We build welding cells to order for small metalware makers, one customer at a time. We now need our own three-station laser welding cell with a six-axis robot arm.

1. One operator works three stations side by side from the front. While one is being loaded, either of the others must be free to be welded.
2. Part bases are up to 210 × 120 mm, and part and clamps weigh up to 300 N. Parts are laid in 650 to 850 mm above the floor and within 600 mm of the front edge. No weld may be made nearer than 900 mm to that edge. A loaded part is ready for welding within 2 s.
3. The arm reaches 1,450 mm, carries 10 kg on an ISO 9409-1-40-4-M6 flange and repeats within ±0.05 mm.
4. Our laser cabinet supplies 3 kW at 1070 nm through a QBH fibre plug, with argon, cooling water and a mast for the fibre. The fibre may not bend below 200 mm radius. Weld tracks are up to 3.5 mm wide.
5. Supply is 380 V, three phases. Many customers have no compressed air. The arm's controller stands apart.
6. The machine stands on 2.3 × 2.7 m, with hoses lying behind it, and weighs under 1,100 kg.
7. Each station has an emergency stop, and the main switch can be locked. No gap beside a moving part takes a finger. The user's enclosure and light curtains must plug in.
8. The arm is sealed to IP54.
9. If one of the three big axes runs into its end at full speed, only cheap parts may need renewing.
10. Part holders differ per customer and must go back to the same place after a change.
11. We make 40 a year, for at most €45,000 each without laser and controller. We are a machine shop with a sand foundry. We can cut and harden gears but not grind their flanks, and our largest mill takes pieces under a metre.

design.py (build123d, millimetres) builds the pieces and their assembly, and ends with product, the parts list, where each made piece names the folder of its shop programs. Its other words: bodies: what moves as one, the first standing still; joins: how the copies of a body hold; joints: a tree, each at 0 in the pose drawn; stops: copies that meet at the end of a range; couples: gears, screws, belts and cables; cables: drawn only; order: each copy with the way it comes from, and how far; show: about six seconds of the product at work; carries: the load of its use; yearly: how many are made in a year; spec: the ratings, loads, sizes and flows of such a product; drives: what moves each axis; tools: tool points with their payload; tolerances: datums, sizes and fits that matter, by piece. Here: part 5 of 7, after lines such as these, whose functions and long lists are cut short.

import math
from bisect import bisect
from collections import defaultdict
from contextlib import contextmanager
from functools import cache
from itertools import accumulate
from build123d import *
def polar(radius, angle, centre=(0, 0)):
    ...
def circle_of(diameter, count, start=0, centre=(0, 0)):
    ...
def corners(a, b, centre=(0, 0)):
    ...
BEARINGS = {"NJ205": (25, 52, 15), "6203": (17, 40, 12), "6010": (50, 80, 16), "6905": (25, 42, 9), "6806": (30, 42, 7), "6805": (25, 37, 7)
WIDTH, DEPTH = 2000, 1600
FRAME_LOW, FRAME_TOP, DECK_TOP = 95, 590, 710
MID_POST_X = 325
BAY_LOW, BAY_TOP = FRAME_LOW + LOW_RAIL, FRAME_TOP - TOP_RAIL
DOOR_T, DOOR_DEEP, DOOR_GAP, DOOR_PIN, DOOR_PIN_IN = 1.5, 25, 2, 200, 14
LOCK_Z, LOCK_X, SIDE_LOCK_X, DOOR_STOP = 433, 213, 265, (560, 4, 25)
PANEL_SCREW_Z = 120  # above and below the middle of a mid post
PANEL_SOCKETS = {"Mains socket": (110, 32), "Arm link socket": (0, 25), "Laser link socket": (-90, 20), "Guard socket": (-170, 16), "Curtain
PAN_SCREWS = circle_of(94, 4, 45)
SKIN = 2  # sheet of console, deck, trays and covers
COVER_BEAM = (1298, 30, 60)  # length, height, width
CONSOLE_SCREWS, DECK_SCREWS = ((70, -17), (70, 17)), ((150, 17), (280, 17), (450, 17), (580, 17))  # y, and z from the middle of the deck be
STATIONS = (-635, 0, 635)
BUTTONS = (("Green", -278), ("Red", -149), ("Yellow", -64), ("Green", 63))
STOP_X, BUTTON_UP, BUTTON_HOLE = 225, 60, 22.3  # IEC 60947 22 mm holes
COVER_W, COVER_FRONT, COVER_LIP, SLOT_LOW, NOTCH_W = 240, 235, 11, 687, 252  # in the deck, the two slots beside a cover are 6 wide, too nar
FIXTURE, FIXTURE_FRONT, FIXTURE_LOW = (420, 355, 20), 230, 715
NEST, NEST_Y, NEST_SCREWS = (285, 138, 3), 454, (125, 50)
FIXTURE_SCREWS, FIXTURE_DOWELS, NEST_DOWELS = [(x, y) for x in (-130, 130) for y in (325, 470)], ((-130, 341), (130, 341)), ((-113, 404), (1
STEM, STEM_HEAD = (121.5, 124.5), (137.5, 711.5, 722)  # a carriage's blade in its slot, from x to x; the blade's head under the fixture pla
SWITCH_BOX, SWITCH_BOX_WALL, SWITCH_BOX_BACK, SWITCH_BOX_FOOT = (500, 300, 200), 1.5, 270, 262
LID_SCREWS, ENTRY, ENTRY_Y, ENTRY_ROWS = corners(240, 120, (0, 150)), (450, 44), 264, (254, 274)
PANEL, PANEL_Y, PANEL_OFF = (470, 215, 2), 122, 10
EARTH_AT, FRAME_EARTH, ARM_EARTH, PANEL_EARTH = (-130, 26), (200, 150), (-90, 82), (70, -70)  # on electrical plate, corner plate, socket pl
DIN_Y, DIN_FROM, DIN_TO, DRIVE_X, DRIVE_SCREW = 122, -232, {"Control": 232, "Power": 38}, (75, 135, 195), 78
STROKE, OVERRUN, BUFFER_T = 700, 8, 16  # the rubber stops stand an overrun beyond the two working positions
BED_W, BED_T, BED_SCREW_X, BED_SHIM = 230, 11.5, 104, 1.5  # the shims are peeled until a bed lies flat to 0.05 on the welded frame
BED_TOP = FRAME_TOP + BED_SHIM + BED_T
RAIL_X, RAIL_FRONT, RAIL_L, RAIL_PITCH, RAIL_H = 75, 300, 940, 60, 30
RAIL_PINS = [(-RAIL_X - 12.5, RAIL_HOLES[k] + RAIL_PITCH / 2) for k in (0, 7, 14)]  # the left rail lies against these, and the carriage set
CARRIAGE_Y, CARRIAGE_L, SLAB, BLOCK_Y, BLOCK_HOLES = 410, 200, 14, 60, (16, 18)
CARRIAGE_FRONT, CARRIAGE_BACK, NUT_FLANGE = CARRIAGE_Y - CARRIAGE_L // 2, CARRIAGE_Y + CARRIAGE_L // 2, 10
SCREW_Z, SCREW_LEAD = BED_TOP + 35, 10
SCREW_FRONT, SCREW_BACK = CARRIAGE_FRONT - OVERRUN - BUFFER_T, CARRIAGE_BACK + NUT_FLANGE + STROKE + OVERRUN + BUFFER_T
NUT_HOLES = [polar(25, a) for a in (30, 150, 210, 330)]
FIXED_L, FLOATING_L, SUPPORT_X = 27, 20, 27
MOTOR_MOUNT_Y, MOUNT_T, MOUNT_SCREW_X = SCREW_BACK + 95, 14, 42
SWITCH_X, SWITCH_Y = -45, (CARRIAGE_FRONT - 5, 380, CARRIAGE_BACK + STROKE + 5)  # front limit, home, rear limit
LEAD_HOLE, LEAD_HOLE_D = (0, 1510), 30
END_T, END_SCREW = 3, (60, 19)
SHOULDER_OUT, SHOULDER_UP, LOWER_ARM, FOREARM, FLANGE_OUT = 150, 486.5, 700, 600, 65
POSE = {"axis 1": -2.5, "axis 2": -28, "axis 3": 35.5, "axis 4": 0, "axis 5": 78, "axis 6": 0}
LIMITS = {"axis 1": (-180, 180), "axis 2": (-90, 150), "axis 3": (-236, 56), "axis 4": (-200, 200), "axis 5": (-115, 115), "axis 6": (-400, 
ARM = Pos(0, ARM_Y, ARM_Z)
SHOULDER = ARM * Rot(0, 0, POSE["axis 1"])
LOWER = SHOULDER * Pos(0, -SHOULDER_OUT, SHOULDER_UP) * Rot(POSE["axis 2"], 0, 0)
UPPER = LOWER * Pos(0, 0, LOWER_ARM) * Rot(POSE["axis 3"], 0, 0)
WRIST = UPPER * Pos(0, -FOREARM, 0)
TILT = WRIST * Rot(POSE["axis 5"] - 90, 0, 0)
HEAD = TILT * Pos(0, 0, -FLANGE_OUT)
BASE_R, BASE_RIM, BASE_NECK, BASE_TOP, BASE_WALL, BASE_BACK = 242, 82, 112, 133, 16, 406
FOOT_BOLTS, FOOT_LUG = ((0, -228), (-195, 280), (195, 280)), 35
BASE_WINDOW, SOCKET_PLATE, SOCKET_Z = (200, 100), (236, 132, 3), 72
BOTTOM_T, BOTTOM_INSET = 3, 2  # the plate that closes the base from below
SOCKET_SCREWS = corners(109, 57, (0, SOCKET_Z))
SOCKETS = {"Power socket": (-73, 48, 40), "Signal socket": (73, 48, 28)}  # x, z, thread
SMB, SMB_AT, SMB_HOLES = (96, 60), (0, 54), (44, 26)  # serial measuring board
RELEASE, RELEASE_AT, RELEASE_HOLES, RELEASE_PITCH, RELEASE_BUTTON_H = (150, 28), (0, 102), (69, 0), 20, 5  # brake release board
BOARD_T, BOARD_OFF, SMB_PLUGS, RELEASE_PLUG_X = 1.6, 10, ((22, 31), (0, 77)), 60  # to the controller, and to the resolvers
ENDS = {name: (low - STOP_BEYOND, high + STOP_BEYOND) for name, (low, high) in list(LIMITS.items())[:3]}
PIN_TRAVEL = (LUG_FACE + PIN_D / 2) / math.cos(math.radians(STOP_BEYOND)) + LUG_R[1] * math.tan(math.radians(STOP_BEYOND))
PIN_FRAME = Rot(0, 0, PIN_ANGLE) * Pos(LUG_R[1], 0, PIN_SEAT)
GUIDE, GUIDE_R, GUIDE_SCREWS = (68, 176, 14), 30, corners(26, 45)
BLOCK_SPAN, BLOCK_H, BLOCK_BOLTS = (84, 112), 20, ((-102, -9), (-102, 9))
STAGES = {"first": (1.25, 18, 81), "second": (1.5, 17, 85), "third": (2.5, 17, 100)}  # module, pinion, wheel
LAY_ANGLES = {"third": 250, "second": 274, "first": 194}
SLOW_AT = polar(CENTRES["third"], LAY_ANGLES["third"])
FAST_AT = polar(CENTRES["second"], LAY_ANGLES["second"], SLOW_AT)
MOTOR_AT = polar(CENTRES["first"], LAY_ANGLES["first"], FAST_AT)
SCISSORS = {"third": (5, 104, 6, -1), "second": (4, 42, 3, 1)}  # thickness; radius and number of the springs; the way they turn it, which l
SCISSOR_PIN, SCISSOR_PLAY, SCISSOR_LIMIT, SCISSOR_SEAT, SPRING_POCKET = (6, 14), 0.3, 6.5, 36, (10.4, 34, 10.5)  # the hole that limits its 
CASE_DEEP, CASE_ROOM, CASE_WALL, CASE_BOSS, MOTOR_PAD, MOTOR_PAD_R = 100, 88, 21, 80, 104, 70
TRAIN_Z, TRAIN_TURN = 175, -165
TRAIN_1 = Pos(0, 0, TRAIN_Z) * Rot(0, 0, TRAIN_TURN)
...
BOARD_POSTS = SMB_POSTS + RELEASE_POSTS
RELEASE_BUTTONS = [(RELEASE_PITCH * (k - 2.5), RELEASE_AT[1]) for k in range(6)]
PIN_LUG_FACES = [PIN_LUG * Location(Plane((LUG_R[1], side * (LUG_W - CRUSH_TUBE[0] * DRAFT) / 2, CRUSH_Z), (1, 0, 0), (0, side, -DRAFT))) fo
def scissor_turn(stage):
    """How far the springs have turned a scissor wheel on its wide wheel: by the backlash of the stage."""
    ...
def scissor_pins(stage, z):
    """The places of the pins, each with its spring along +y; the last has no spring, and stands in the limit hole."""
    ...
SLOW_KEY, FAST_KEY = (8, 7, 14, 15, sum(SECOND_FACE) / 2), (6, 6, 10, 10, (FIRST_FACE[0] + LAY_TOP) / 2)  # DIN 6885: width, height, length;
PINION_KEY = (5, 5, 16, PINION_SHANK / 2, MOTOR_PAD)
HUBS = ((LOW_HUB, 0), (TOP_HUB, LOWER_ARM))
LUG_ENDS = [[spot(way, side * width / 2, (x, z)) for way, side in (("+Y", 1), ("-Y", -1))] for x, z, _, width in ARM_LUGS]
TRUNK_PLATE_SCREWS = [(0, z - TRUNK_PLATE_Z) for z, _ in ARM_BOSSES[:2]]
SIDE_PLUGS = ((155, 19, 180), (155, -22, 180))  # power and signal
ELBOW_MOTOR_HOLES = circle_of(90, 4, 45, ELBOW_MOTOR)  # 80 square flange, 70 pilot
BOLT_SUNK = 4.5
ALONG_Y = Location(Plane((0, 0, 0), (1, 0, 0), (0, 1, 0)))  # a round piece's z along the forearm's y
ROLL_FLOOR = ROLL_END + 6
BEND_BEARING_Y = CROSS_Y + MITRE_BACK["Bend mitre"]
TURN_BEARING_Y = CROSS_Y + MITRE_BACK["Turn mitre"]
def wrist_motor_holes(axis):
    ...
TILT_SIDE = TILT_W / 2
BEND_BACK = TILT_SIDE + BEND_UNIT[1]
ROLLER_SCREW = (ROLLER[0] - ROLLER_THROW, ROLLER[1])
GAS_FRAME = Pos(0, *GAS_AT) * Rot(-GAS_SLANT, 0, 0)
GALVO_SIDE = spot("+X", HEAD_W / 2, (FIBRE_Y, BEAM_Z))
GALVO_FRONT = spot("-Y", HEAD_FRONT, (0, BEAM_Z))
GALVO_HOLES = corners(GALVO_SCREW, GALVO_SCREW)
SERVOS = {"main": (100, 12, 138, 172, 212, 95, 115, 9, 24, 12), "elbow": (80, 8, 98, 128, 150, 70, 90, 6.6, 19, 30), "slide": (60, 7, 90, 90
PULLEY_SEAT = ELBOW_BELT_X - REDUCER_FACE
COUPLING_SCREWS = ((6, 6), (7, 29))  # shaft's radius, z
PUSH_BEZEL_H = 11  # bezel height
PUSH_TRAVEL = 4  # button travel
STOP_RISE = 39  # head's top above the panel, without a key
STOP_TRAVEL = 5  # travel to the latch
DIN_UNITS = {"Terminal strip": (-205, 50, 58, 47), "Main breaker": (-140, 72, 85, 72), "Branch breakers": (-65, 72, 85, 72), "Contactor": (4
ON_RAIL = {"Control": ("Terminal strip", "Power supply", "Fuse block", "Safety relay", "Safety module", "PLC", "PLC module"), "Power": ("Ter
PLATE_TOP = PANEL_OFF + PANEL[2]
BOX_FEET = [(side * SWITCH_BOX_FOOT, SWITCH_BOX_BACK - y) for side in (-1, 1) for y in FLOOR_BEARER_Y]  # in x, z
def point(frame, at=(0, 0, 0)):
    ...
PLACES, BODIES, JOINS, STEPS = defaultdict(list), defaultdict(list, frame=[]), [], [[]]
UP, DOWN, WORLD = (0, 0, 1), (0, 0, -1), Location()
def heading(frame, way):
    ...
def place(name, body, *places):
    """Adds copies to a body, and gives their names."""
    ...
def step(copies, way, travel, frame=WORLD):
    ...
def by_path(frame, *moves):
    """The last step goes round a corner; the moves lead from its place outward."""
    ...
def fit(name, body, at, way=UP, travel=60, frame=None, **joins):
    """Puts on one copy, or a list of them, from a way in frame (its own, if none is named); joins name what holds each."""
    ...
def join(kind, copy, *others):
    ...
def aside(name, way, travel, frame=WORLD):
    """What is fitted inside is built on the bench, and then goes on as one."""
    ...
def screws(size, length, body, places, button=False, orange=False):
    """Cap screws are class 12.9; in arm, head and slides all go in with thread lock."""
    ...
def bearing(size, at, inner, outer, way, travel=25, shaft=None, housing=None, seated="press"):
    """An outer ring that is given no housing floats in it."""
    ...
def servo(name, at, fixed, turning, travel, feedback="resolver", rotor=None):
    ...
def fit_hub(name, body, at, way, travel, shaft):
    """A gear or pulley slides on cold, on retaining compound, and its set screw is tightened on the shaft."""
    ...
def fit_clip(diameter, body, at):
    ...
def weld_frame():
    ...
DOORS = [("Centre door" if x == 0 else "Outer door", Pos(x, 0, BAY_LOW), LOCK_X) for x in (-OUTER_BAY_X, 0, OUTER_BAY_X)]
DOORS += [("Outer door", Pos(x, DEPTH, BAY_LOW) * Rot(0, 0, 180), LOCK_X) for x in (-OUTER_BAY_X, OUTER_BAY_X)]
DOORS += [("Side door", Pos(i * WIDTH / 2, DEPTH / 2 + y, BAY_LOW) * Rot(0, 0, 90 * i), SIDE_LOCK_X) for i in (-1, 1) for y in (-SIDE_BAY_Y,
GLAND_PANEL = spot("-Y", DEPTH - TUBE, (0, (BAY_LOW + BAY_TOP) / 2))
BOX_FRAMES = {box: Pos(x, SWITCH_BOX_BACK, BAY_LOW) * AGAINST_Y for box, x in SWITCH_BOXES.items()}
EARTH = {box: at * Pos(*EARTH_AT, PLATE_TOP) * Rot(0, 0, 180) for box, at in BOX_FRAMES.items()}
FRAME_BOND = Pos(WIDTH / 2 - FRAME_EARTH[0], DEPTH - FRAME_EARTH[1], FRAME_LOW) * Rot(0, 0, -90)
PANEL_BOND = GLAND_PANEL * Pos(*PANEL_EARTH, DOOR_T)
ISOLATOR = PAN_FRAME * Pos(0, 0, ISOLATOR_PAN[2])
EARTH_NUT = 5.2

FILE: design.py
def fit_earth(at, thickness=0):
    """On a sheet, a first nut locks a bolt on bare metal, and a second one holds lug and lock washer; on the frame a screw holds them."""
    if thickness:
        fit("Earth bolt", "frame", at * spot("-Z", -thickness), travel=25)
        fit("Earth nut", "frame", at, travel=25)
        at *= Pos(0, 0, EARTH_NUT)
    fit("Earth lug", "frame", at, travel=25)
    fit("Earth lock washer", "frame", at * Pos(0, 0, 1), travel=25)
    if thickness:
        fit("Earth nut", "frame", at * Pos(0, 0, 2.6), travel=25)
    else:
        screws(6, 16, "frame", [at * Pos(0, 0, 2.6)])


def fit_socket(name, at, thickness):
    fit(name, "frame", at * spot("-Z", 0), travel=30)
    fit(name + " nut", "frame", at * Pos(0, 0, thickness), travel=30)


def fit_electrics():
    fit_earth(FRAME_BOND)
    for box, at in BOX_FRAMES.items():
        with aside(f"{box.lower()} box", (0, 1, 0), 300):
            case = fit("Switch box", "frame", at)
            fit(f"{box} entry strip", "frame", at, DOWN, 15, snap=case)
            with aside(f"{box.lower()} plate", UP, 220, at):
                plate = fit("Electrical plate", "frame", at * Pos(0, 0, PANEL_OFF))
                fit("Clinch nut", "frame", spots("-Z", PANEL_OFF, CLINCH_NUTS[box], at), travel=10, press=plate)
                fit_earth(EARTH[box], PANEL[2])
                rail = fit(f"{box} DIN rail", "frame", at * Pos(0, DIN_Y, PLATE_TOP))
                screws(4, 8, "frame", spots("+Z", PLATE_TOP + 1, DIN_SCREWS[box], at), button=True)
                for name in ON_RAIL[box]:
                    fit(name, "frame", at * Pos(DIN_UNITS[name][0], DIN_Y, PLATE_TOP), travel=30, snap=rail)
                if box == "Power":
                    fit("Servo drive", "frame", spots("+Z", PLATE_TOP, [(x, DIN_Y) for x in DRIVE_X], at))
                    screws(4, 10, "frame", spots("+Z", PLATE_TOP + 4, DRIVE_SCREWS, at))
            screws(5, 10, "frame", spots("+Z", PLATE_TOP, PLATE_SCREWS, at), button=True)
            fit("Switch box lid", "frame", at)
            screws(5, 10, "frame", spots("+Z", SWITCH_BOX[2] + SWITCH_BOX_WALL, LID_SCREWS, at), button=True)
        screws(5, 10, "frame", spots("+Y", 3, BOX_FEET, at), button=True)
    fit("Gland panel", "frame", GLAND_PANEL)
    screws(5, 10, "frame", spots("+Z", DOOR_T, corners(MID_POST_X, PANEL_SCREW_Z), GLAND_PANEL), button=True)
    fit_earth(PANEL_BOND, DOOR_T)
    for name, (x, _) in PANEL_SOCKETS.items():
        fit_socket(name, GLAND_PANEL * Pos(x, 0), DOOR_T)


def fit_deck():
    with aside("deck", UP, 150):
        fit("Deck", "frame", WORLD)
        fit("Isolator pan", "frame", PAN_FRAME)
        screws(4, 8, "frame", spots("-Z", -SKIN, PAN_SCREWS, PAN_FRAME), button=True)
        fit("Isolator handle", "frame", ISOLATOR, DOWN)
        fit("Isolator", "frame", ISOLATOR, travel=20)


def fit_doors():
    for k, (name, at, lock_x) in enumerate(DOORS):
        screws(5, 8, "frame", spots("+Z", 0, [(side * DOOR_PIN, DOOR_PIN_IN) for side in (-1, 1)], at))
        locks = spots("-Y", 0, [(side * lock_x, LOCK_Z - BAY_LOW) for side in (-1, 1)], at)
        with aside(f"door {k + 1}", (0, -1, 0), 60, at):
            fit(name, "frame", at)
            fit("Lock barrel", "frame", locks, travel=40)
            fit("Lock nut", "frame", [lock * Pos(0, 0, -DOOR_T - 4) for lock in locks], DOWN, 40)
        STEPS[-1][-1] = {"put": [f"@door {k + 1}"], "turn": {"at": point(at), "axis": heading(at, (1, 0, 0)), "angle": 15}, "path": [[0, 0, 8], [60 * v for v in heading(at, (0, -1, 0))]]}
        cams = place("Lock cam", "frame", *[lock * Pos(0, 0, -DOOR_DEEP - 4) for lock in locks])
        STEPS[-1].append({"put": cams, "path": [[100 * v for v in heading(at, (0, 1, 0))], [0, -25, 0], [0, 0, 400]]})


# ---------------------------------------------------------------- the three slides
SLIDES = {}

def fit_slide(n, x):
    here, carriage, screw = Pos(x, 0, 0), f"carriage {n}", f"screw {n}"
    axis = here * Pos(0, 0, SCREW_Z) * ALONG_Y
    on_bed = lambda high, points: spots("+Z", BED_TOP + high, points, here)
    fit("Bed shim", "frame", spots("+Z", FRAME_TOP, [(side * BED_SCREW_X, y) for side in (-1, 1) for y in BED_SCREW_Y], here))
    bed = fit("Slide bed", "frame", here * Pos(0, 0, FRAME_TOP + BED_SHIM))
    fit("Rail pin", "frame", on_bed(-8.5, RAIL_PINS), travel=15, press=bed)
    fit("Lead bush", "frame", on_bed(0, [LEAD_HOLE]), travel=15, press=bed)
    screws(6, 20, "frame", on_bed(0, [(side * BED_SCREW_X, y) for side in (-1, 1) for y in BED_SCREW_Y[1:3]]))
    fit("Limit switch", "frame", on_bed(0, [(SWITCH_X, y) for y in SWITCH_Y]), travel=30)
    fit("Profile rail", "frame", on_bed(0, [(-RAIL_X, 0), (RAIL_X, 0)]))
    screws(5, 20, "frame", on_bed(9, RAIL_SCREWS))
    for y in (-BLOCK_Y, BLOCK_Y):
        fit("Rail block", carriage, on_bed(0, [(side * RAIL_X, CARRIAGE_Y + y) for side in (-1, 1)]), (0, 1, 0), RAIL_L)
    buffers, back = [], CARRIAGE_BACK
    with aside(f"slide {n}", UP, 120):
        body = fit("Carriage", carriage, here)
        unit = place("Ball screw", screw, axis) + place("Ball nut", carriage, axis * Pos(0, 0, back))
        step(unit, UP, 260, axis)
        screws(5, 20, carriage, spots("+Z", back + NUT_FLANGE, NUT_HOLES, axis))
        for name, end, length, way in (("Floating support", SCREW_FRONT, FLOATING_L, -1), ("Fixed support", SCREW_BACK, FIXED_L, 1)):
            at = here * Pos(0, end + way * length / 2, SCREW_Z)
            buffers.append(fit("Slide buffer", "frame", spot("+Y" if way < 0 else "-Y", end, (x, SCREW_Z)), DOWN, 80))
            parts = place(name, "frame", at) + place(name + " ring", screw, at)
            step(parts, (0, way, 0), 70)
            join("press", parts[1], unit[0])
            join("glue", buffers[-1], parts[0])
        fit("Screw lock nut", screw, axis * Pos(0, 0, SCREW_BACK + FIXED_L), travel=40)
        coupling = axis * Pos(0, 0, SCREW_BACK + 45) * Rot(0, 0, -90)
        fit("Coupling", screw, coupling, travel=30)
    screws(5, 20, carriage, on_bed(RAIL_H + SLAB, BLOCK_SCREWS))
    screws(6, 45, "frame", spots("+Z", SCREW_Z, SUPPORT_SCREWS, here))
    fit("Slide motor mount", "frame", here * Pos(0, MOTOR_MOUNT_Y, SCREW_Z))
    screws(6, 25, "frame", on_bed(14, MOUNT_SCREWS))
    motor = servo("Slide motor", axis * Pos(0, 0, MOTOR_MOUNT_Y), "frame", screw, 40, "encoder")
    fit("Set screw", screw, [coupling * spot("+X", radius + 8, (0, z)) for radius, z in COUPLING_SCREWS], travel=12)
    screws(5, 20, "frame", spots("+Z", MOTOR_MOUNT_Y + SERVOS["slide"][1], SMALL_MOTOR_HOLES, axis))
    fit("Cover end", "frame", [here * Pos(0, COVER_FRONT, 0), here * Pos(0, DEPTH, 0) * Rot(0, 0, 180)], travel=30)
    screws(6, 25, "frame", on_bed(END_T, [(side * BED_SCREW_X, y) for side in (-1, 1) for y in BED_SCREW_Y[::3]]))
    with aside(f"cover {n}", UP, 60):
        cover = fit("Slide cover", "frame", here)
        fit("Cover beam", "frame", here * Pos(0, (COVER_FRONT + DEPTH) / 2, DECK_TOP - SKIN - COVER_BEAM[1] / 2) * Rot(0, 0, 90), DOWN, 40, glue=cover)
    screws(4, 8, "frame", spots("+Z", DECK_TOP, COVER_SCREWS, here), button=True)
    SLIDES[n] = dict(motor=motor, unit=unit, buffers=buffers, carriage=body)


BUTTON_FRAMES = {}


def fit_skin():
    walls = [x + side * (COVER_W - SKIN) / 2 for x in STATIONS for side in (-1, 1)]
    trays = [("Tray", side * STATIONS[2] / 2, walls[2 + side : 4 + side], (0, 1, 0), 1000) for side in (-1, 1)]
    for k, (name, x, edges, way, travel) in enumerate((*trays, ("Left tray", 0, walls[:1], (-1, 0, 0), 60), ("Right tray", 0, walls[-1:], (1, 0, 0), 60)), 1):
        with aside(f"tray {k}", way, travel):
            sheet = fit(name, "frame", Pos(x, 0, 0))
            fit("Edge strip", "frame", [Pos(edge, 0, SLOT_LOW) for edge in edges], travel=15, glue=sheet)
    posts = [(x, y) for x in TRAY_X for y in TRAY_SCREW_Y]
    fit("Tray post", "frame", spots("+Z", FRAME_TOP + SKIN, posts), travel=130)
    for name, x in (("Tray lid", -STATIONS[2] / 2), ("Tray lid", STATIONS[2] / 2), ("Left lid", 0), ("Right lid", 0)):
        fit(name, "frame", Pos(x, 0, 0), travel=150)
    screws(5, 10, "frame", spots("+Z", DECK_TOP, posts), button=True)
    with aside("console", UP, 150):
        console = fit("Console", "frame", WORLD)
        for x, side in ((-WIDTH / 2, -1), (WIDTH / 2 - SKIN, 1)):  # TIG corner seams, ground flush
            fit("Console end", "frame", Pos(x, 0, 0) * ALONG_X, (side, 0, 0), 30, WORLD, weld=console)
        for n, station in enumerate(STATIONS, 1):
            for job, (name, x) in zip(("start", "halt", "reset", "return", "emergency stop"), (*((f"{colour} button", x) for colour, x in BUTTONS), ("Mushroom", STOP_X))):
                at, kind = SLOPE_FRAME * Pos(station + x, BUTTON_UP, 0), "Stop" if name == "Mushroom" else "Button"
                body = f"{job} {n}"
                step(place(f"{kind} barrel", "frame", at) + place(name, body, at), UP, 30, at)
                BUTTON_FRAMES[body] = (kind, at)
        for kind in ("Button", "Stop"):
            for part in ("nut", "contacts"):
                fit(f"{kind} {part}", "frame", [at for other, at in BUTTON_FRAMES.values() if other == kind], DOWN, 18)
    for way, side in (("-X", -1), ("+X", 1)):
        screws(5, 10, "frame", spots(way, side * WIDTH / 2, ON_BEARER(CONSOLE_SCREWS + DECK_SCREWS)), button=True)
    for n, x in enumerate(STATIONS, 1):
        top = Pos(x, 0, FIXTURE_LOW + FIXTURE[2])
        fit("Fixture dowel", f"carriage {n}", spots("+Z", STEM_HEAD[1], FIXTURE_DOWELS, Pos(x, 0, 0)), travel=25, press=SLIDES[n]["carriage"])
        plate = fit("Fixture plate", f"carriage {n}", Pos(x, 0, FIXTURE_LOW))
        screws(6, 16, f"carriage {n}", spots("+Z", -6.5, FIXTURE_SCREWS, top))
        fit("Nest dowel", f"carriage {n}", spots("+Z", NEST[2] - 12, NEST_DOWELS, top), travel=15, press=plate)
        fit("Nest", f"carriage {n}", top)
        screws(6, 12, f"carriage {n}", spots("+Z", NEST[2], NEST_HOLES, top), button=True)


# ---------------------------------------------------------------- axes 1 and 2
TRAINS = {1: SHOULDER * TRAIN_1, 2: SHOULDER * TRAIN_2}
OUTPUT = {1: ("frame", -POSE["axis 1"] - TRAIN_TURN), 2: ("lower arm", POSE["axis 2"])}  # what the main wheel is bolted to, and its angle in the case
MAIN_MOTOR = {n: train * Pos(*MOTOR_AT, MOTOR_PAD) * Rot(0, 0, turn) for (n, train), turn in zip(TRAINS.items(), (90, 0))}
MOTORS = {}


def phases(n):
    """The angles of slow shaft, fast shaft and motor pinion at which their teeth are in mesh; a wheel and its scissor each bear on one flank."""
    angles = [OUTPUT[n][1]]
    for stage, bearing_to in LAY_ANGLES.items():
        middle = angles[-1] + (scissor_turn(stage) / 2 if stage in SCISSORS else 0)
        angles.append(meshing(middle, STAGES[stage][2], STAGES[stage][1], bearing_to))
    return angles[1:]


def fit_key(name, body, at, key):
    _, height, _, radius, z = key
    fit(name, body, at * spot("+X", radius - 0.65 * height, (0, z)), travel=10)


def fit_scissor(name, stage, body, at, low):
    """Goes under a wide wheel whose face begins at low."""
    *pins, limit = [at * pin for pin in scissor_pins(stage, low)]
    start, pressed = Pos(0, SCISSOR_PIN[0] / 2, SPRING_POCKET[2] / 2) * ALONG_Y, Pos(0, 0, SPRING_POCKET[2] - 0.5 - SCISSOR_PIN[1])
    fit("Scissor spring", body, [pin * start for pin in pins], DOWN, 15, at)
    with aside(f"{name.lower()} of {body}", DOWN, 20, at):
        wheel = fit(name, body, at * Rot(0, 0, scissor_turn(stage)))
        fit("Scissor pin", body, [pin * pressed for pin in pins], travel=20, press=wheel)
    fit("Scissor pin", body, limit * pressed, DOWN, 20, press=wheel)


def fit_train(n, case):
    """Cover, hub, bearing rings and cable tube go on with liquid gasket, and the screws through the main bearing with sealing thread lock."""
    train, (output, turn), (slow, fast, _) = TRAINS[n], OUTPUT[n], phases(n)
    fit("Cable tube", "shoulder", train, DOWN, 110, press=case)
    fit("Bearing NJ205 outer ring", "shoulder", train * Pos(*SLOW_AT, LAY_TOP), DOWN, 110, press=case)
    lay = (("fast", FAST_AT, fast, "6203", "First wheel", FAST_KEY), ("slow", SLOW_AT, slow, "NJ205", "Second wheel", SLOW_KEY))
    with aside(f"lay shafts {n}", DOWN, 120, train):  # the inner rings are pressed on first, and the two shafts go into the case in mesh
        for name, centre, phase, size, wheel, key in lay:
            at, body = train * Pos(centre) * Rot(0, 0, phase), f"{name} shaft {n}"
            with aside(body, (*polar(-1, LAY_ANGLES["second"]), 0), 60, train):
                shaft = fit(f"{name.title()} shaft", body, at)
                fit_key(f"{name.title()} key", body, at, key)
                if name == "slow":
                    with aside(f"second wheel {n}", UP, 60, train):
                        fit(wheel, body, at, press=shaft)
                        fit_scissor("Second scissor", "second", body, at, SECOND_FACE[0])
                else:
                    fit(wheel, body, at, travel=60, press=shaft)
                for z, way in ((LAY_TOP, UP), (-BEARINGS[size][2], DOWN)):
                    if name == "slow":
                        fit(f"Bearing {size} inner ring", body, at * Pos(0, 0, z), way, 25, press=shaft)
                    else:
                        bearing(size, at * Pos(0, 0, z), body, "shoulder", way, shaft=shaft)
    with aside(f"gear cover {n}", DOWN, 80, train):
        cover = fit("Gear cover", "shoulder", train)
        fit("Bearing NJ205 outer ring", "shoulder", train * Pos(*SLOW_AT, -BEARINGS["NJ205"][2] - LAY_FLOAT), travel=25, press=cover)
        fit("Cover dowel", "shoulder", spots("+Z", -COVER_FLANGE + 1, CASE_DOWELS, train), travel=25, press=cover)
        ring, turned_by = train * Pos(0, 0, RING_LOW), Rot(0, 0, turn)
        rings = place("Main bearing inner ring", output, ring * turned_by) + place("Main bearing outer ring", "shoulder", ring)
        step(rings, UP, 40, train)
        screws(8, 30, "shoulder", spots("-Z", RING_SUNK - COVER_DEEP, RING_SCREWS, train))
        fit("Hub seal", "shoulder", train * Pos(0, 0, 1 - COVER_DEEP), DOWN, 20, press=cover)
        hub = fit("Output hub", output, train * turned_by, DOWN, 50, press=rings[0])
        fit("Hub dowel", output, spots("-Z", HUB_FACE + 11, HUB_DOWELS, train * turned_by), travel=25, press=hub)
        with aside(f"main wheel {n}", UP, 50, train):
            wheel = fit("Main wheel", output, train * turned_by)
            fit_scissor("Main scissor", "third", output, train * turned_by, WHEEL_FACE[0])
        screws(8, 30, output, spots("+Z", RING[2] + WHEEL_WEB, HUB_SCREWS, ring * turned_by))
        fit("Tube seal", output, ring * Pos(0, 0, RING[2] + WHEEL_WEB - 8), travel=40, press=wheel)
        fit("Oil plug", "shoulder", spot("-Z", -22, OIL_DRAIN, train), travel=15)
    screws(8, 25, "shoulder", spots("-Z", 2 - COVER_FLANGE, CASE_SCREWS, train), orange=True)
    fit("Oil plug", "shoulder", spot("+Z", CASE_DEEP - 2, OIL_FILL[n], train), travel=15)


def fit_main_motor(n):
    """The keyed pinion slides into the motor's hollow shaft on retaining compound, so that no force goes through the motor's bearings."""
    at, body = TRAINS[n] * Pos(MOTOR_AT) * Rot(0, 0, phases(n)[2]), f"rotor {n}"
    fit("Motor seal", "shoulder", MAIN_MOTOR[n] * Pos(0, 0, -(MOTOR_SEAT + 3) / 2), travel=10)
    with aside(f"motor {n}", UP, 60, at):
        MOTORS[n] = servo("Main motor", MAIN_MOTOR[n], "shoulder", body, 20, rotor=at * Pos(0, 0, MOTOR_PAD))
        with aside(f"pinion {n}", DOWN, 40, at):
            fit("Motor pinion", body, at, glue=MOTORS[n][1])
            fit_key("Pinion key", body, at, PINION_KEY)
    screws(8, 25, "shoulder", spots("+Z", SERVOS["main"][1], BIG_MOTOR_HOLES, MAIN_MOTOR[n]), orange=True)


SOCKET_FRAME = ARM * AGAINST_Y * Pos(0, 0, -BASE_BACK - SOCKET_PLATE[2])  # z looks into the base
ARM_BOND = SOCKET_FRAME * Pos(*ARM_EARTH, SOCKET_PLATE[2])
CABLE_COVER = SHOULDER * ALONG_X * Pos(0, 0, CABLE_FACE)
SIDE_COVER = UPPER * ALONG_X * Pos(0, 0, SIDE_FACE)
CONDUIT_HOLDER = SIDE_COVER * HOSE_HOLDER * Pos(0, 0, 9)
LOW_PLUGS, TOP_PLUGS = ([spot("-Z", 0, (y, z), lid) * Rot(0, 0, turn) for y, z, turn in plugs] for lid, plugs in ((CABLE_COVER, HARNESS_PLUGS), (SIDE_COVER, SIDE_PLUGS)))
LOW_CLIPS = [{side: low, -side: high} for side, low, high in zip((-1, 1), LOW_TRUNKS, HIGH_TRUNKS)]  # for each bracket: the trunk on either side
TOP_CLIPS = [{1: high} for high in HIGH_TRUNKS]
ARM_TRUNK_PLATE = spot("+X", TRUNK_PLATE_X, (0, TRUNK_PLATE_Z), LOWER)
ARM_CLIPS = [ARM_TRUNK_PLATE * Pos(side * TRUNK_CLIP_Y, 0, TRUNK_PLATE[2]) * Rot(0, 0, 180 * (side > 0)) for side in (-1, 1)]


def bracket_clip(plug, side):
    return plug * Location(Plane((side * BRACKET_CLIP[0], TRUNK_BRACKET[1], BRACKET_CLIP[1]), (-side, 0, 0), (0, -1, 0)))


def fit_lid(name, body, at, plugs, clips, points):
    _, inner, _, t = TRUNK_BRACKET
    with aside(name.lower(), UP, 60, at):
        fit(name, body, at)
        for plug, socket, trunks in zip(("Harness plug", "Signal plug"), plugs, clips):
            with aside(f"{plug.lower()} bracket on the {name.lower()}", UP, 60, socket):
                bracket = fit("Trunk bracket", body, socket)
                for side, diameter in trunks.items():
                    fit("Clinch nut", body, spot("+Y", inner + t, (side * BRACKET_CLIP[0], BRACKET_CLIP[1]), socket), travel=10, press=bracket)
                    fit_clip(diameter, body, bracket_clip(socket, side))
            fit(plug, body, socket * Pos(0, 0, t), (1, 0, 0), 100)
            screws(4, 10, body, spots("+Z", t + 4, [(-HARNESS_SCREW, 0), (HARNESS_SCREW, 0)], socket))
    screws(6, 16, body, spots("+Z", 7, points, at), orange=True)


def fit_base():
    for k, foot in enumerate(FOOT_BOLTS[1:], 2):
        fit("Guide sleeve", "frame", ARM * Pos(foot), travel=15, press=f"Seat pad-{k}")
    with aside("base and gear case", UP, 200):
        case = fit("Gear case", "shoulder", SHOULDER)
        fit("Lead sleeve", "shoulder", spot("-Y", WALL_LEAD_Y, WALL_LEAD, SHOULDER), travel=15, press=case)
        for n in TRAINS:
            fit_train(n, case)
        for face in PIN_LUG_FACES:
            fit("Crush tube", "shoulder", TRAINS[1] * face, travel=10)
        with aside("base", DOWN, 60):
            base = fit("Base", "frame", ARM)
            fit("Harness bush", "frame", spot("-Z", BASE_TOP - 17, frame=ARM), travel=15, press=base)
            fit("Stop pin", "stop pin", ARM * PIN_FRAME)
            fit("Stop guide", "frame", ARM * PIN_FRAME)
            screws(8, 25, "frame", spots("+Z", GUIDE[2], GUIDE_SCREWS, ARM * PIN_FRAME), orange=True)
        screws(8, 50, "frame", spots("-Z", BASE_TOP - 17, HUB_SCREWS, ARM))
        with aside("bottom plate", DOWN, 40):
            fit("Bottom plate", "frame", ARM)
            for diameter, at in zip(LOW_TRUNKS, spots("+Z", 0, BASE_CLIPS, ARM)):
                fit_clip(diameter, "frame", at)
        screws(5, 10, "frame", spots("-Z", -BOTTOM_T, BOTTOM_SCREWS, ARM), button=True)
    for lug in spots("+Z", FOOT_LUG, FOOT_BOLTS, ARM):
        for put in (lambda: fit("Foot washer", "frame", lug), lambda: screws(16, 70, "frame", [lug * Pos(0, 0, 3)])):
            put()
            by_path(WORLD, (0, 0, 120), (math.copysign(300, lug.position.X - 1), 0, 0))
    for n in TRAINS:
        fit_main_motor(n)
    inner = SOCKET_PLATE[2]
    with aside("socket plate", DOWN, 50, SOCKET_FRAME):
        plate = fit("Socket plate", "frame", SOCKET_FRAME)
        fit_earth(ARM_BOND, inner)
        fit("Button boot", "frame", spots("+Z", 0, RELEASE_BUTTONS, SOCKET_FRAME), DOWN, 10, press=plate)
        for name, (x, z, _) in SOCKETS.items():
            fit_socket(name, SOCKET_FRAME * Pos(x, z), inner)
        fit("Board post", "frame", spots("+Z", inner, BOARD_POSTS, SOCKET_FRAME), travel=20)
        screws(3, 6, "frame", spots("-Z", 0, BOARD_POSTS, SOCKET_FRAME), button=True)
        fit("Measuring board", "frame", spot("+Z", inner + BOARD_OFF, SMB_AT, SOCKET_FRAME), travel=20)
        fit("Brake release board", "frame", spot("-Z", inner + BOARD_OFF + BOARD_T, RELEASE_AT, SOCKET_FRAME), DOWN, 20)
        screws(3, 6, "frame", spots("+Z", inner + BOARD_OFF + BOARD_T, BOARD_POSTS, SOCKET_FRAME), button=True)
    screws(5, 10, "frame", spots("-Z", 0, SOCKET_SCREWS, SOCKET_FRAME), button=True)
    fit_lid("Cable cover", "shoulder", CABLE_COVER, LOW_PLUGS, LOW_CLIPS, CABLE_SCREWS)
    for name, at in zip(("Thin lead sleeve", "Lead sleeve", "Thin lead sleeve"), spots("+Z", 9, COVER_LEADS, CABLE_COVER)):
        fit(name, "shoulder", at, travel=15, press="Cable cover-1")


# ---------------------------------------------------------------- lower arm, elbow and forearm
REDUCER = UPPER * ALONG_X * Pos(0, 0, REDUCER_FACE)
ELBOW_DRIVE = UPPER * ALONG_X * Pos(*ELBOW_MOTOR, BRACKET_FACE)
FOREARM_AXIS = UPPER * ALONG_Y
WRIST_AXIS = WRIST * ALONG_Y
WRIST_MOTOR = {axis: spot("+Y", MOTOR_PLATE_Y + MOTOR_PLATE_T, centre, UPPER) for axis, centre in WRIST_MOTORS.items()}
ROLL_UNIT = spot("-Y", NECK_FRONT, frame=UPPER)
CHEEKS = {5: spot("+X", 0, frame=WRIST), 6: spot("-X", 0, frame=WRIST)}  # z looks outward, x toward the elbow
MITRE_APEX = WRIST * Pos(0, CROSS_Y, 0)
SHAFT_BODY = {4: "roll shaft", 5: "bend shaft", 6: "turn shaft"}
WHEELS = {}  # gears and pulleys, by the body that they turn with


def fit_mitre(name, body, apex, way, toward, shaft, turn=0):
    """A gear whose hub looks along way, with a tooth toward its mate; the mate is turned by half a pitch."""
    at = apex * Location(Plane((0, 0, 0), toward, way)) * Rot(0, 0, turn)
    WHEELS[body, "mitre"] = fit_hub(name, body, at, UP if body == "turn input" else DOWN, 30, shaft)


def fit_pulley(name, body, at, shaft, travel=20, way=UP):
    WHEELS[body, "pulley"] = fit_hub(name, body, at, way, travel, shaft)


def fit_bearing_pair(size, spacer, web, at, inner, outer, housing, seated="press"):
    """A bearing on each side of a web, with a spacer between their inner rings. While the shaft is pressed in, a sleeve anvil bears on the far inner ring and the housing hangs free."""
    width = BEARINGS[size][2]
    first = bearing(size, at, inner, outer, DOWN, housing=housing, seated=seated)
    fit(spacer, inner, at * Pos(0, 0, width), travel=25)
    second = bearing(size, at * Pos(0, 0, width + web), inner, outer, UP, housing=housing, seated=seated)
    return [first[0], second[0]]


def fit_cross_shaft(axis, body, at, holder, held_by, mesh, seated="press"):
    """The shaft's collar and the pulley's nose take the two inner rings and their spacer between them."""
    rings = fit_bearing_pair("6900", "Cross spacer", CROSS_WEB, at * Pos(0, 0, CROSS_BEARING_X), body, holder, held_by, seated)
    shaft = fit("Bend cross shaft" if axis == 5 else "Turn cross shaft", body, at, DOWN, press=rings)
    fit_mitre("Bend cross mitre" if axis == 5 else "Turn mitre", body, *mesh, shaft, 180 / MITRES[axis][1])
    return shaft


def fit_tilt_body():
    body = fit("Tilt body", "tilt", TILT)
    low, top = TILT * Pos(0, 0, TURN_BEARING_Z - 6), TILT * Pos(0, 0, MITRE_BACK["Turn mitre"])
    ring = bearing("6900", low, "turn input", "tilt", UP, 60, housing=body)[0]
    with aside("turn input", UP, 70, TILT):
        shaft = fit("Turn input shaft", "turn input", TILT, press=ring)
        fit_mitre("Turn mitre", "turn input", TILT, UP, (-1, 0, 0), shaft)
    with aside("tilt cap", UP, 20, TILT):
        bearing("698", top, "turn input", "tilt", DOWN, shaft=shaft, housing=fit("Tilt cap", "tilt", TILT))
    screws(3, 8, "tilt", spots("+Z", TILT_TOP + 3, TILT_CAP_SCREWS, TILT), button=True, orange=True)
    unit = place("Turn unit case", "tilt", TILT) + place("Turn unit output", "flange", TILT) + place("Turn wave generator", "turn input", low)
    step(unit, DOWN, 30, TILT)
    join("glue", unit[2], shaft)
    screws(3, 30, "tilt", spots("-Z", TILT_LOW - TURN_UNIT[1], TURN_HOLES, TILT))
    fit("Tool flange", "flange", TILT, DOWN, 20)
    screws(4, 12, "flange", spots("-Z", -NOSE - TOOL_FLOOR, TURN_OUT_HOLES, TILT))
    return body

def fit_wrist():
    """Nothing is heated: gears, pulleys and wave generators slide on. Outer rings in light alloy get retaining compound as well. Cheeks, caps and carrier go on with liquid gasket.
    The mitres run in NLGI 1 gear grease: 60 g through the plug on top of the wrist, and 8 g under the tilt cap."""
    wrist = fit("Wrist housing", "forearm", WRIST)
    with aside("coaxial shafts", UP, 60, WRIST_AXIS):
        carrier = fit("Bend carrier", "forearm", WRIST_AXIS)
        rings = fit_bearing_pair("6805", "Bend spacer", CARRIER_WEB, WRIST_AXIS * Pos(0, 0, BEND_BEARING_Y), "bend shaft", "forearm", carrier)
        bend = fit("Bend shaft", "bend shaft", FOREARM_AXIS, press=rings)
        fit_mitre("Bend mitre", "bend shaft", MITRE_APEX, (0, 1, 0), (1, 0, 0), bend)
        with aside("turn shaft", DOWN, 450, WRIST_AXIS):
            turn = fit("Turn shaft", "turn shaft", FOREARM_AXIS)
            bearing("6800", WRIST_AXIS * Pos(0, 0, TURN_BEARING_Y), "turn shaft", "bend shaft", DOWN, 25, turn, bend, "glue")
            fit_mitre("Turn mitre", "turn shaft", MITRE_APEX, (0, 1, 0), (-1, 0, 0), turn)
        bearing("6800", FOREARM_AXIS * Pos(0, 0, REAR_BEARING_Y[6]), "turn shaft", "bend shaft", UP, 50, turn)
    screws(4, 16, "forearm", spots("+Z", WRIST_BACK + CARRIER_T, CARRIER_SCREWS, WRIST_AXIS))
    with aside("tilting body", (0, -1, 0), 120, WRIST):
        body = fit_tilt_body()
    for axis, name, side in ((5, "bend", 1), (6, "turn", -1)):
        cheek, tilted, out = CHEEKS[axis], spot("+X" if side > 0 else "-X", 0, frame=TILT), (side, 0, 0)
        rear, in_belt = cheek * Pos(CROSS_Y, 0), Pos(0, 0, CHEEK_BELT_X)
        if axis == 6:
            screws(4, 30, "tilt", spots("-X", TILT_SCREW_X, TILT_SCREWS, TILT))
            with aside("trunnion", UP, 60, cheek):
                trunnion = fit("Hollow trunnion", "tilt", tilted)
                front = fit_cross_shaft(axis, "trunnion shaft", cheek, "tilt", trunnion, (TILT, out, UP), "glue")
            screws(4, 16, "tilt", spots("+Z", TILT_SIDE + TRUNNION_T, TRUNNION_SCREWS, tilted))
        with aside(f"{name} cheek", UP, 60, cheek):
            plate = fit(f"{name.title()} cheek", "forearm", cheek)
            shaft = fit_cross_shaft(axis, f"{name} cross shaft", rear, "forearm", plate, (MITRE_APEX, out, (0, 1, 0)))
            fit_pulley("Wrist pulley", f"{name} cross shaft", rear * in_belt, shaft)
            if axis == 5:
                ring = bearing("6900", cheek * Pos(0, 0, BEND_BACK), "bend input", "forearm", DOWN, housing=plate)[0]
                unit = place("Bend unit case", "forearm", cheek) + place("Bend unit output", "tilt", tilted) + place("Bend wave generator", "bend input", cheek * Pos(0, 0, BEND_BACK))
                step(unit, DOWN, 30, cheek)
                screws(3, 20, "forearm", spots("-Z", TILT_SIDE + 4.5, BEND_HOLES, cheek))
                with aside("bend input", DOWN, 60, cheek):  # its inner bearing is pressed on first, and slides into the tilting body as the cheek goes on
                    front = fit("Bend input shaft", "bend input", cheek, press=ring, glue=unit[2])
                    bearing("6900", cheek * Pos(0, 0, TILT_SIDE - BEND_PILOT[1] - 6), "bend input", "tilt", DOWN, shaft=front, housing=body, seated="glue")
            else:
                bearing("6806", cheek * Pos(0, 0, CHEEK_SEAT - 3), "tilt", "forearm", DOWN, shaft=trunnion, housing=plate)
        screws(4, 12, "forearm", spots("+Z", CHEEK - 5, CHEEK_SCREWS, cheek))
        fit_pulley("Plain wrist pulley", "bend input" if axis == 5 else "trunnion shaft", cheek * in_belt * Rot(0, 0, 180), front)
        STEPS[-1].append({"put": place("Cheek belt", "forearm", cheek * in_belt), "in_place": "threaded"})  # hooked over the flanged pulley and slid onto the plain one, with 5 mm of slack until the roller is on
        fit("Belt roller", "forearm", cheek * Pos(*ROLLER[:2], CHEEK), travel=20)
        screws(5, 12, "forearm", [cheek * Pos(*ROLLER_SCREW, CHEEK + 6)])
        fit("Wrist cap", "forearm", cheek * Pos(0, 0, CHEEK), travel=20)
        screws(3, 8, "forearm", spots("+Z", CHEEK + 3, CAP_SCREWS, cheek), button=True, orange=True)
    fit("Oil plug", "forearm", WRIST * Pos(GREASE_PLUG), travel=15)
    fit("Wrist dowel", "forearm", spots("+Y", WRIST_BACK - 6, WRIST_DOWELS, WRIST), travel=15, press=wrist)
    return bend, turn


def fit_forearm():
    """The forearm hangs on the crossed roller bearing of the axis 4 unit, by twelve screws on each side of it."""
    neck = fit("Neck", "upper arm", UPPER)
    with aside("roll unit", UP, 180, ROLL_UNIT):
        step(place("Roll unit case", "upper arm", ROLL_UNIT) + place("Roll unit output", "forearm", ROLL_UNIT) + place("Roll unit input", "roll shaft", ROLL_UNIT), UP, 10, ROLL_UNIT)
        roll = fit("Roll shaft", "roll shaft", FOREARM_AXIS, travel=20)
        screws(3, 10, "roll shaft", spots("+Z", ROLL_FLOOR, ROLL_IN_HOLES, FOREARM_AXIS))
    screws(4, 20, "upper arm", spots("+Z", ROLL_FLANGE[1], ROLL_HOLES, ROLL_UNIT))
    bearing("6010", FOREARM_AXIS * Pos(0, 0, HOUSING_FRONT - 16), "roll shaft", "upper arm", UP, 50, roll, neck)
    fit("Forearm tube", "forearm", FOREARM_AXIS, DOWN, 30)
    screws(4, 45, "forearm", spots("-Z", TUBE_FLOOR, ROLL_OUT_HOLES, FOREARM_AXIS))
    with aside("wrist", DOWN, 400, FOREARM_AXIS):
        bend, turn = fit_wrist()
    for side in (1, -1):
        screws(6, 45, "forearm", spots("-Y", WRIST_SCREW_SEAT, [p for p in WRIST_SCREWS if p[1] * side > 0], WRIST), orange=True)
        by_path(WRIST, (0, -52, 0), (0, 0, 40 * side))
    bearing("6905", FOREARM_AXIS * Pos(0, 0, REAR_BEARING_Y[5]), "bend shaft", "roll shaft", UP, 60, bend)
    fit("Turn spacer", "turn shaft", FOREARM_AXIS * Pos(0, 0, REAR_BEARING_Y[6] + 5), travel=40)
    for (axis, y), name, body, shaft in zip(PULLEY_Y.items(), ("Roll pulley", "Bend pulley", "Wrist pulley"), SHAFT_BODY.values(), (roll, bend, turn)):
        fit_pulley(name, body, FOREARM_AXIS * Pos(0, 0, y) * Rot(0, 0, 180), shaft, 50)
        belt = UPPER * AGAINST_Y * Pos(0, 0, -y) * Rot(0, 0, WRIST_ANGLES[axis])
        STEPS[-1].append({"put": place("Roll belt" if axis == 4 else "Wrist belt", "upper arm", belt), "in_place": "threaded"})  # it hangs slack until its motor is on
    with aside("wrist motors", UP, 60, FOREARM_AXIS):
        fit("Motor plate", "upper arm", UPPER)
        fit("Pillar", "upper arm", spots("+Y", HOUSING_FRONT, PILLARS, UPPER), DOWN, 20)
        screws(6, 16, "upper arm", spots("+Y", MOTOR_PLATE_Y + MOTOR_PLATE_T - 6.5, PILLARS, UPPER))
        for axis, at in WRIST_MOTOR.items():
            holes = wrist_motor_holes(axis)
            with aside(f"motor {axis}", UP, 60, at):
                MOTORS[axis] = servo("Wrist motor", at, "upper arm", f"rotor {axis}", 20)
                fit_pulley("Wrist motor pulley", f"rotor {axis}", spot("+Y", PULLEY_Y[axis], WRIST_MOTORS[axis], UPPER), MOTORS[axis][1], 45, DOWN)
            fit("Wrist motor nut", "upper arm", [nut * Rot(0, 0, WRIST_ANGLES[axis]) for nut in spots("-Y", MOTOR_PLATE_Y + NUT_SUNK, holes, UPPER)], travel=10)
            screws(5, 16, "upper arm", spots("+Y", MOTOR_PLATE_Y + MOTOR_PLATE_T + SERVOS["wrist"][1], holes, UPPER))
    screws(6, 30, "upper arm", spots("-Y", HOUSING_FRONT - NECK_T + 4, PILLARS, UPPER), orange=True)


def fit_arm():
    with aside("lower arm", (-1, 0, 0), 60, LOWER):
        arm = fit("Lower arm", "lower arm", LOWER)
        for hub, z in HUBS:
            fit("Harness bush", "lower arm", spot("-X", hub[4], (0, z), LOWER), travel=80, press=arm)
        with aside("trunk plate", UP, 60):
            fit("Trunk plate", "lower arm", ARM_TRUNK_PLATE)
            for diameter, at in zip(HIGH_TRUNKS, ARM_CLIPS):
                fit_clip(diameter, "lower arm", at)
        by_path(LOWER, (0, 0, -55), (-8, 0, -40), (0, 0, 95 - TRUNK_PLATE_Z), (-100, 0, 0))
        screws(5, 20, "lower arm", spots("-Z", TRUNK_SCREW_X - TRUNK_PLATE_X, TRUNK_PLATE_SCREWS, ARM_TRUNK_PLATE), orange=True)
        for face in LUG_ENDS[0]:
            fit("Crush tube", "lower arm", LOWER * face, travel=10)
        for face in LUG_ENDS[1]:
            fit("Stop pad", "lower arm", LOWER * face * Rot(0, 0, 90), travel=10, glue=arm)
    fit("Hub washer", "lower arm", spots("-X", LOW_HUB[4], HUB_SCREWS, LOWER), travel=80)
    screws(8, 55, "lower arm", spots("-X", LOW_HUB[4] - 4, HUB_SCREWS, LOWER))
    damper = spot("-Y", DAMPER_FACE, DAMPER_AT, LOWER)
    fit("Damper plate", "lower arm", damper)
    fit("Damper", "lower arm", damper * Pos(0, 0, SKIN))
    fit("Damper washer", "lower arm", damper * Pos(0, 0, SKIN + DAMPER[2] - 3))
    screws(6, 25, "lower arm", [damper * Pos(0, 0, SKIN + DAMPER[2] - 1.4)], button=True)
    with aside("arm housing", (1, 0, 0), 60, UPPER):
        fit("Arm housing", "upper arm", UPPER)
        with aside("reducer", DOWN, 80, REDUCER):
            step(place("Reducer case", "upper arm", REDUCER) + place("Reducer output", "lower arm", REDUCER * Rot(0, 0, -POSE["axis 3"])) + place("Reducer input", "reducer input", REDUCER), UP, 10, REDUCER)
            fit_hub("Reducer pulley", "reducer input", REDUCER * Pos(0, 0, PULLEY_SEAT), UP, 30, "Reducer input-1")
        screws(6, 20, "upper arm", spots("-Z", -9, circle_of(REDUCER_PCD, 12, 15), REDUCER), orange=True)
        fit("Stop block", "upper arm", REDUCER, DOWN, 20)
        screws(8, 25, "upper arm", spots("-Z", 8 - BLOCK_H, BLOCK_BOLTS, REDUCER))
    washers = spots("-X", TOP_HUB[4], circle_of(OUTPUT_PCD, 8), LOWER * Pos(0, 0, LOWER_ARM))
    fit("Hub washer", "lower arm", washers, travel=80)
    screws(8, 35, "lower arm", [at * Pos(0, 0, 4) for at in washers])
    fit("Elbow motor bracket", "upper arm", UPPER, (0, 1, 0))
    screws(6, 12, "upper arm", spots("+Y", HOUSING_BACK + 3, BRACKET_SCREWS, UPPER))
    with aside("elbow motor", UP, 50, ELBOW_DRIVE):
        MOTORS[3] = servo("Elbow motor", ELBOW_DRIVE, "upper arm", "rotor 3", 20)
        fit_hub("Elbow motor pulley", "rotor 3", ELBOW_DRIVE * Pos(0, 0, ELBOW_BELT_X - BRACKET_FACE), DOWN, 30, MOTORS[3][1])
    fit("Motor bolt", "upper arm", spots("-X", BRACKET_FACE - 10 + BOLT_SUNK, ELBOW_MOTOR_HOLES, UPPER), travel=27)
    fit("Motor nut", "upper arm", spots("+X", BRACKET_FACE + SERVOS["elbow"][1], ELBOW_MOTOR_HOLES, UPPER), travel=15)
    belt = REDUCER * Pos(0, 0, PULLEY_SEAT) * Rot(0, 0, math.degrees(math.atan2(*ELBOW_MOTOR[::-1])))
    STEPS[-1].append({"put": place("Elbow belt", "upper arm", belt), "in_place": "threaded"})  # through the rear window, with the motor slid forward
    fit("Neck dowel", "upper arm", spots("-Y", HOUSING_FRONT + 8, NECK_DOWELS, UPPER), travel=20, press="Arm housing-1")
    with aside("forearm", (0, -1, 0), 320, UPPER):
        fit_forearm()
    top, *others = spots("-Y", HOUSING_FRONT - NECK_T + 4, NECK_SCREWS, UPPER)
    screws(8, 30, "upper arm", [top], orange=True)
    by_path(UPPER, (0, -50, 0), (0, 0, 40))
    screws(8, 30, "upper arm", others, orange=True)
    fit("Rear cover", "upper arm", UPPER, (0, 1, 0), 120)
    screws(6, 20, "upper arm", spots("+Y", HOUSING_BACK + 8, REAR_SCREWS, UPPER), orange=True)
    fit_lid("Side cover", "upper arm", SIDE_COVER, TOP_PLUGS, TOP_CLIPS, SIDE_SCREWS)
    fit("Conduit holder", "upper arm", CONDUIT_HOLDER, travel=20)
    screws(6, 12, "upper arm", spots("+Z", 5, HOLDER_SCREWS, CONDUIT_HOLDER), button=True)
    for name, (hub, z), pcd, size in zip(("Shoulder cap", "Elbow cap"), HUBS, (LOW_CAP_PCD, TOP_CAP_PCD), (5, 4)):
        at = spot("-X", hub[1], (0, z), LOWER)
        fit(name, "lower arm", at, travel=20)
        screws(size, 10, "lower arm", spots("+Z", 3, circle_of(pcd, 4, 45), at), button=True, orange=True)


# ---------------------------------------------------------------- welding head
COLLIMATOR = HEAD * Pos(0, FIBRE_Y, HEAD_TOP)
FOCUS = HEAD * Pos(0, NOZZLE_Y, HEAD_LOW - SEAL_PLATE_T)
WATER_FITTINGS = spot("-X", -HEAD_W / 2, WATER_AT, HEAD) * Rot(0, 0, 180), spot("+X", HEAD_W / 2, WATER_AT, HEAD) * Rot(0, 0, -90)
PURGE_FITTING = spot("-X", -FOCUS_BLOCK[0] / 2, (0, PURGE_Z), FOCUS) * Rot(0, 0, 90)
GAS_FITTING = spot("-X", -BRACKET_W / 2, GAS_INLET, HEAD) * Rot(0, 0, 180)


def fit_lens(name, mouth):
    """Each lens turns its convex face to the parallel beam between the two."""
    floor, face = mouth * Pos(0, 0, -LENS_SUNK[name]), mouth * Pos(0, 0, LENS_T - LENS_SUNK[name])
    fit(name, "flange", floor if name == "Focus lens" else face * Rot(180, 0, 0), UP, 30, mouth)
    fit("Lens ring", "flange", face, travel=25)


def fit_head():
    with aside("bracket", DOWN, 20, HEAD):
        bracket = fit("Head bracket", "flange", HEAD)
        fit("Tool dowel", "flange", HEAD * Pos(*TOOL_DOWEL, -BRACKET_T), travel=20, press=bracket)
    screws(6, 20, "flange", spots("-Z", -BRACKET_T, TOOL_HOLES, HEAD))
    with aside("head", (0, -1, 0), 40, HEAD):
        fit("Head body", "flange", HEAD)
        for name, at in (("Side", HEAD * GALVO_SIDE), ("Front", HEAD * GALVO_FRONT)):
            step(place(f"{name} galvo case", "flange", at) + place(f"{name} galvo mirror", f"{name.lower()} mirror", at), UP, 100, at)
            screws(3, 10, "flange", spots("+Z", 4, GALVO_HOLES, at))
        with aside("collimator", UP, 20, HEAD):
            fit("Collimator", "flange", COLLIMATOR)
            fit_lens("Collimating lens", spot("-Z", -8, frame=COLLIMATOR))
        fit("Fibre plug", "flange", HEAD * Pos(0, FIBRE_Y, COLLIMATOR_TOP), travel=20)
        fit("Camera", "flange", HEAD * Pos(0, NOZZLE_Y, HEAD_TOP), travel=15)
        fit_lens("Focus lens", spot("-Z", SEAL_PLATE_T, frame=FOCUS))
        fit("Seal plate", "flange", FOCUS, DOWN)
        fit("Focus block", "flange", FOCUS, DOWN)
        screws(4, 25, "flange", spots("-Z", 6 + SEAL_PLATE_T - FOCUS_BLOCK[2], FOCUS_SCREWS, FOCUS))
        with aside("drawer", (1, 0, 0), 60, HEAD):
            fit("Glass drawer", "flange", FOCUS)
            fit("Cover glass", "flange", FOCUS * Pos(0, 0, -5.5), travel=10)
            fit("Glass seal", "flange", FOCUS * Pos(0, 0, -3.5), travel=10)
        screws(3, 10, "flange", spots("+X", FOCUS_BLOCK[0] / 2 + 6, DRAWER_SCREWS, FOCUS))
        fit("Nozzle cone", "flange", FOCUS * Pos(0, 0, -FOCUS_BLOCK[2]), DOWN, 15)
        fit("Nozzle", "flange", FOCUS * Pos(0, 0, -FOCUS_BLOCK[2] - CONE_L), DOWN, 15)
    screws(5, 50, "flange", spots("+Y", BRACKET_BACK, HEAD_SCREWS, HEAD))
    fit("Gas pipe", "flange", HEAD * GAS_FRAME, DOWN, 15)
    for at in (GAS_FITTING, PURGE_FITTING, *WATER_FITTINGS):
        fit("Gas fitting", "flange", at, travel=15)


def assemble():
    weld_frame()
    fit_doors()
    fit_electrics()
    fit_deck()
    for n, x in enumerate(STATIONS, 1):
        fit_slide(n, x)
    fit_skin()
    fit_base()
    fit_arm()
    fit_head()


# ================================================================ joints, gearing and drives
JOINTS, COUPLES, STOPS, DRIVES = [], [], [], []


def hinge(name, on, moves, frame, way=UP, limits=None):
    JOINTS.append({"name": name, "type": "hinge", "on": on, "moves": moves, "at": point(frame), "axis": heading(frame, way), **({"range": list(limits)} if limits else {})})


def follows(body, on, frame, drive, between, way=UP, **how):
    hinge(body, on, body, frame, way)
    COUPLES.append({"follows": body, "drive": drive, "between": list(between), **how})


def drive(joint, motor, rated, peak, speed, **more):
    DRIVES.append({"joint": joint, "by": list(motor), "rated": rated, "peak": peak, "speed": speed, **more})


def connect():
    across = (1, 0, 0)
    # These are the arm's own ranges, those of axes 2 and 3 from stop to stop; the lug of axis 1 has pushed its pin to the end of the slot 1.5 degrees beyond either end.
    # In the cell the controller's zones keep arm and head off the bench and off each other, and the wrist within the turns that the fibre's loop allows.
    struck = {"axis 2": ("Crush tube-3", "Crush tube-4", "Gear cover-2"), "axis 3": ("Stop pad-1", "Stop pad-2", "Stop block-1")}
    chain = (("frame", "shoulder", TRAINS[1], UP), ("shoulder", "lower arm", TRAINS[2], UP), ("lower arm", "upper arm", REDUCER, UP), ("upper arm", "forearm", UPPER * Pos(0, NECK_FRONT, 0), (0, -1, 0)), ("forearm", "tilt", WRIST, across), ("tilt", "flange", TILT * Pos(0, 0, -NOSE), DOWN))
    for name, (on, moves, frame, way) in zip(LIMITS, chain):
        hinge(name, on, moves, frame, way, [end - POSE[name] for end in (ENDS if name in struck else LIMITS)[name]])
    JOINTS[-1]["after"] = {"axis 5": -POSE["axis 5"]}  # the head swings all round the wrist when this is straight
    STOPS.extend({"joint": name, "at": end - POSE[name], "between": [pad, other]} for name, (*pads, other) in struck.items() for end, pad in zip(ENDS[name], pads))
    JOINTS.append({"name": "stop pin", "type": "slide", "on": "frame", "moves": "stop pin", "at": point(ARM * PIN_FRAME), "axis": heading(PIN_FRAME, (0, 1, 0)), "range": [-PIN_TRAVEL, PIN_TRAVEL], "holds_by": "load"})  # it lies where the lug last pushed it
    STOPS.extend({"joint": "stop pin", "at": side * PIN_TRAVEL, "between": ["Stop pin-1", "Stop guide-1"]} for side in (-1, 1))
    ratio = {stage: -wheel / pinion for stage, (_, pinion, wheel) in STAGES.items()}
    for n, train in TRAINS.items():  # 132 to 1; on axis 1 the main wheel stands still and the case walks round it
        follows(f"slow shaft {n}", "shoulder", train * Pos(SLOW_AT), f"axis {n}", (f"Slow shaft-{n}", f"Main wheel-{n}"), ratio=ratio["third"] * (-1 if n == 1 else 1))
        follows(f"fast shaft {n}", "shoulder", train * Pos(FAST_AT), f"slow shaft {n}", (f"Fast shaft-{n}", f"Second wheel-{n}"), ratio=ratio["second"])
        follows(f"rotor {n}", "shoulder", MAIN_MOTOR[n], f"fast shaft {n}", (f"Motor pinion-{n}", f"First wheel-{n}"), ratio=ratio["first"])
        drive(f"axis {n}", MOTORS[n], 780, 1400, 180, brake=True)  # 6.4 N m x 132 x 0.92; the peak is held to what the teeth bear
    follows("reducer input", "upper arm", REDUCER, "axis 3", ("Reducer input-1", "Reducer output-1"), ratio=-REDUCER_RATIO, unit=True)
    follows("rotor 3", "upper arm", ELBOW_DRIVE, "reducer input", ("Elbow motor pulley-1", "Reducer pulley-1"), belt="Elbow belt-1")
    drive("axis 3", MOTORS[3], 190, 480, 185, brake=True)
    meshed = lambda body, on, frame, driver: follows(body, on, frame, driver, (WHEELS[body, "mitre"], WHEELS[driver, "mitre"]), ratio=-1)
    belted = lambda body, on, frame, driver, belt: follows(body, on, frame, driver, (WHEELS[body, "pulley"], WHEELS[driver, "pulley"]), belt=belt)
    on_cheek = lambda axis, y: CHEEKS[axis] * Pos(y, 0, CHEEK - 6)
    follows("roll shaft", "upper arm", ROLL_UNIT, "axis 4", ("Roll unit input-1", "Roll unit output-1"), ratio=WRIST_RATIOS[4], unit=True)
    follows("bend input", "forearm", on_cheek(5, 0), "axis 5", ("Bend wave generator-1", "Bend unit output-1"), ratio=WRIST_RATIOS[5], unit=True)
    follows("turn input", "tilt", TILT * Pos(0, 0, TURN_BEARING_Z), "axis 6", ("Turn wave generator-1", "Turn unit output-1"), ratio=-WRIST_RATIOS[6], unit=True)
    meshed("trunnion shaft", "tilt", on_cheek(6, 0), "turn input")
    for k, (axis, name, driver) in enumerate(((5, "bend", "bend input"), (6, "turn", "trunnion shaft")), 1):
        belted(f"{name} cross shaft", "forearm", on_cheek(axis, CROSS_Y), driver, f"Cheek belt-{k}")
        meshed(SHAFT_BODY[axis], "forearm", WRIST_AXIS * Pos(0, 0, BEND_BEARING_Y), f"{name} cross shaft")
    for (axis, body), belt in zip(SHAFT_BODY.items(), ("Roll belt-1", "Wrist belt-1", "Wrist belt-2")):
        belted(f"rotor {axis}", "upper arm", WRIST_MOTOR[axis], body, belt)
    # Each wrist motor also turns with every wrist axis before its own, and the controller allows for that; the couples give its own axis alone
    drive("axis 4", MOTORS[4], 24, 45, 385, brake=True)  # 92 to 1, 5,880 rpm; at the peak the belt pulls 37 N
    drive("axis 5", MOTORS[5], 22, 40, 400, brake=True, **{"with": "axis 4"})  # 81 to 1, 5,400 rpm; at the peak shafts, mitres and belts carry 0.7 N m
    drive("axis 6", MOTORS[6], 7.5, 14, 460, brake=True, **{"with": "axis 5"})  # 50 to 1, 3,830 rpm; at the peak they carry 0.4 N m
    for name, at in (("Side", GALVO_SIDE), ("Front", GALVO_FRONT)):
        mirror_name = f"{name.lower()} mirror"
        hinge(mirror_name, "flange", mirror_name, HEAD * at, limits=(-WOBBLE[name], WOBBLE[name]))
        drive(mirror_name, (f"{name} galvo case-1", f"{name} galvo mirror-1"), 0.02, 0.1, 1500)
    for (n, slide), x in zip(SLIDES.items(), STATIONS):
        name, ends = f"slide {n}", (-OVERRUN, STROKE + OVERRUN)
        JOINTS.append({"name": name, "type": "slide", "on": "frame", "moves": f"carriage {n}", "at": [x, CARRIAGE_Y, SCREW_Z], "axis": [0, 1, 0], "range": list(ends)})
        follows(f"screw {n}", "frame", Pos(x, SCREW_BACK, SCREW_Z), name, slide["unit"], (0, 1, 0), ratio=-360 / SCREW_LEAD, unit=True)
        STOPS.extend({"joint": name, "at": end, "between": [part, buffer]} for end, part, buffer in zip(ends, (slide["carriage"], slide["unit"][1]), slide["buffers"]))
        drive(name, slide["motor"], 700, 2000, 500)
    for name, (kind, at) in BUTTON_FRAMES.items():
        top, travel = (STOP_RISE, STOP_TRAVEL) if kind == "Stop" else (PUSH_BEZEL_H, PUSH_TRAVEL)
        JOINTS.append({"name": name, "type": "slide", "on": "frame", "moves": name, "at": point(at, (0, 0, top)), "axis": heading(at, DOWN), "range": [0, travel]})


assemble()
connect()
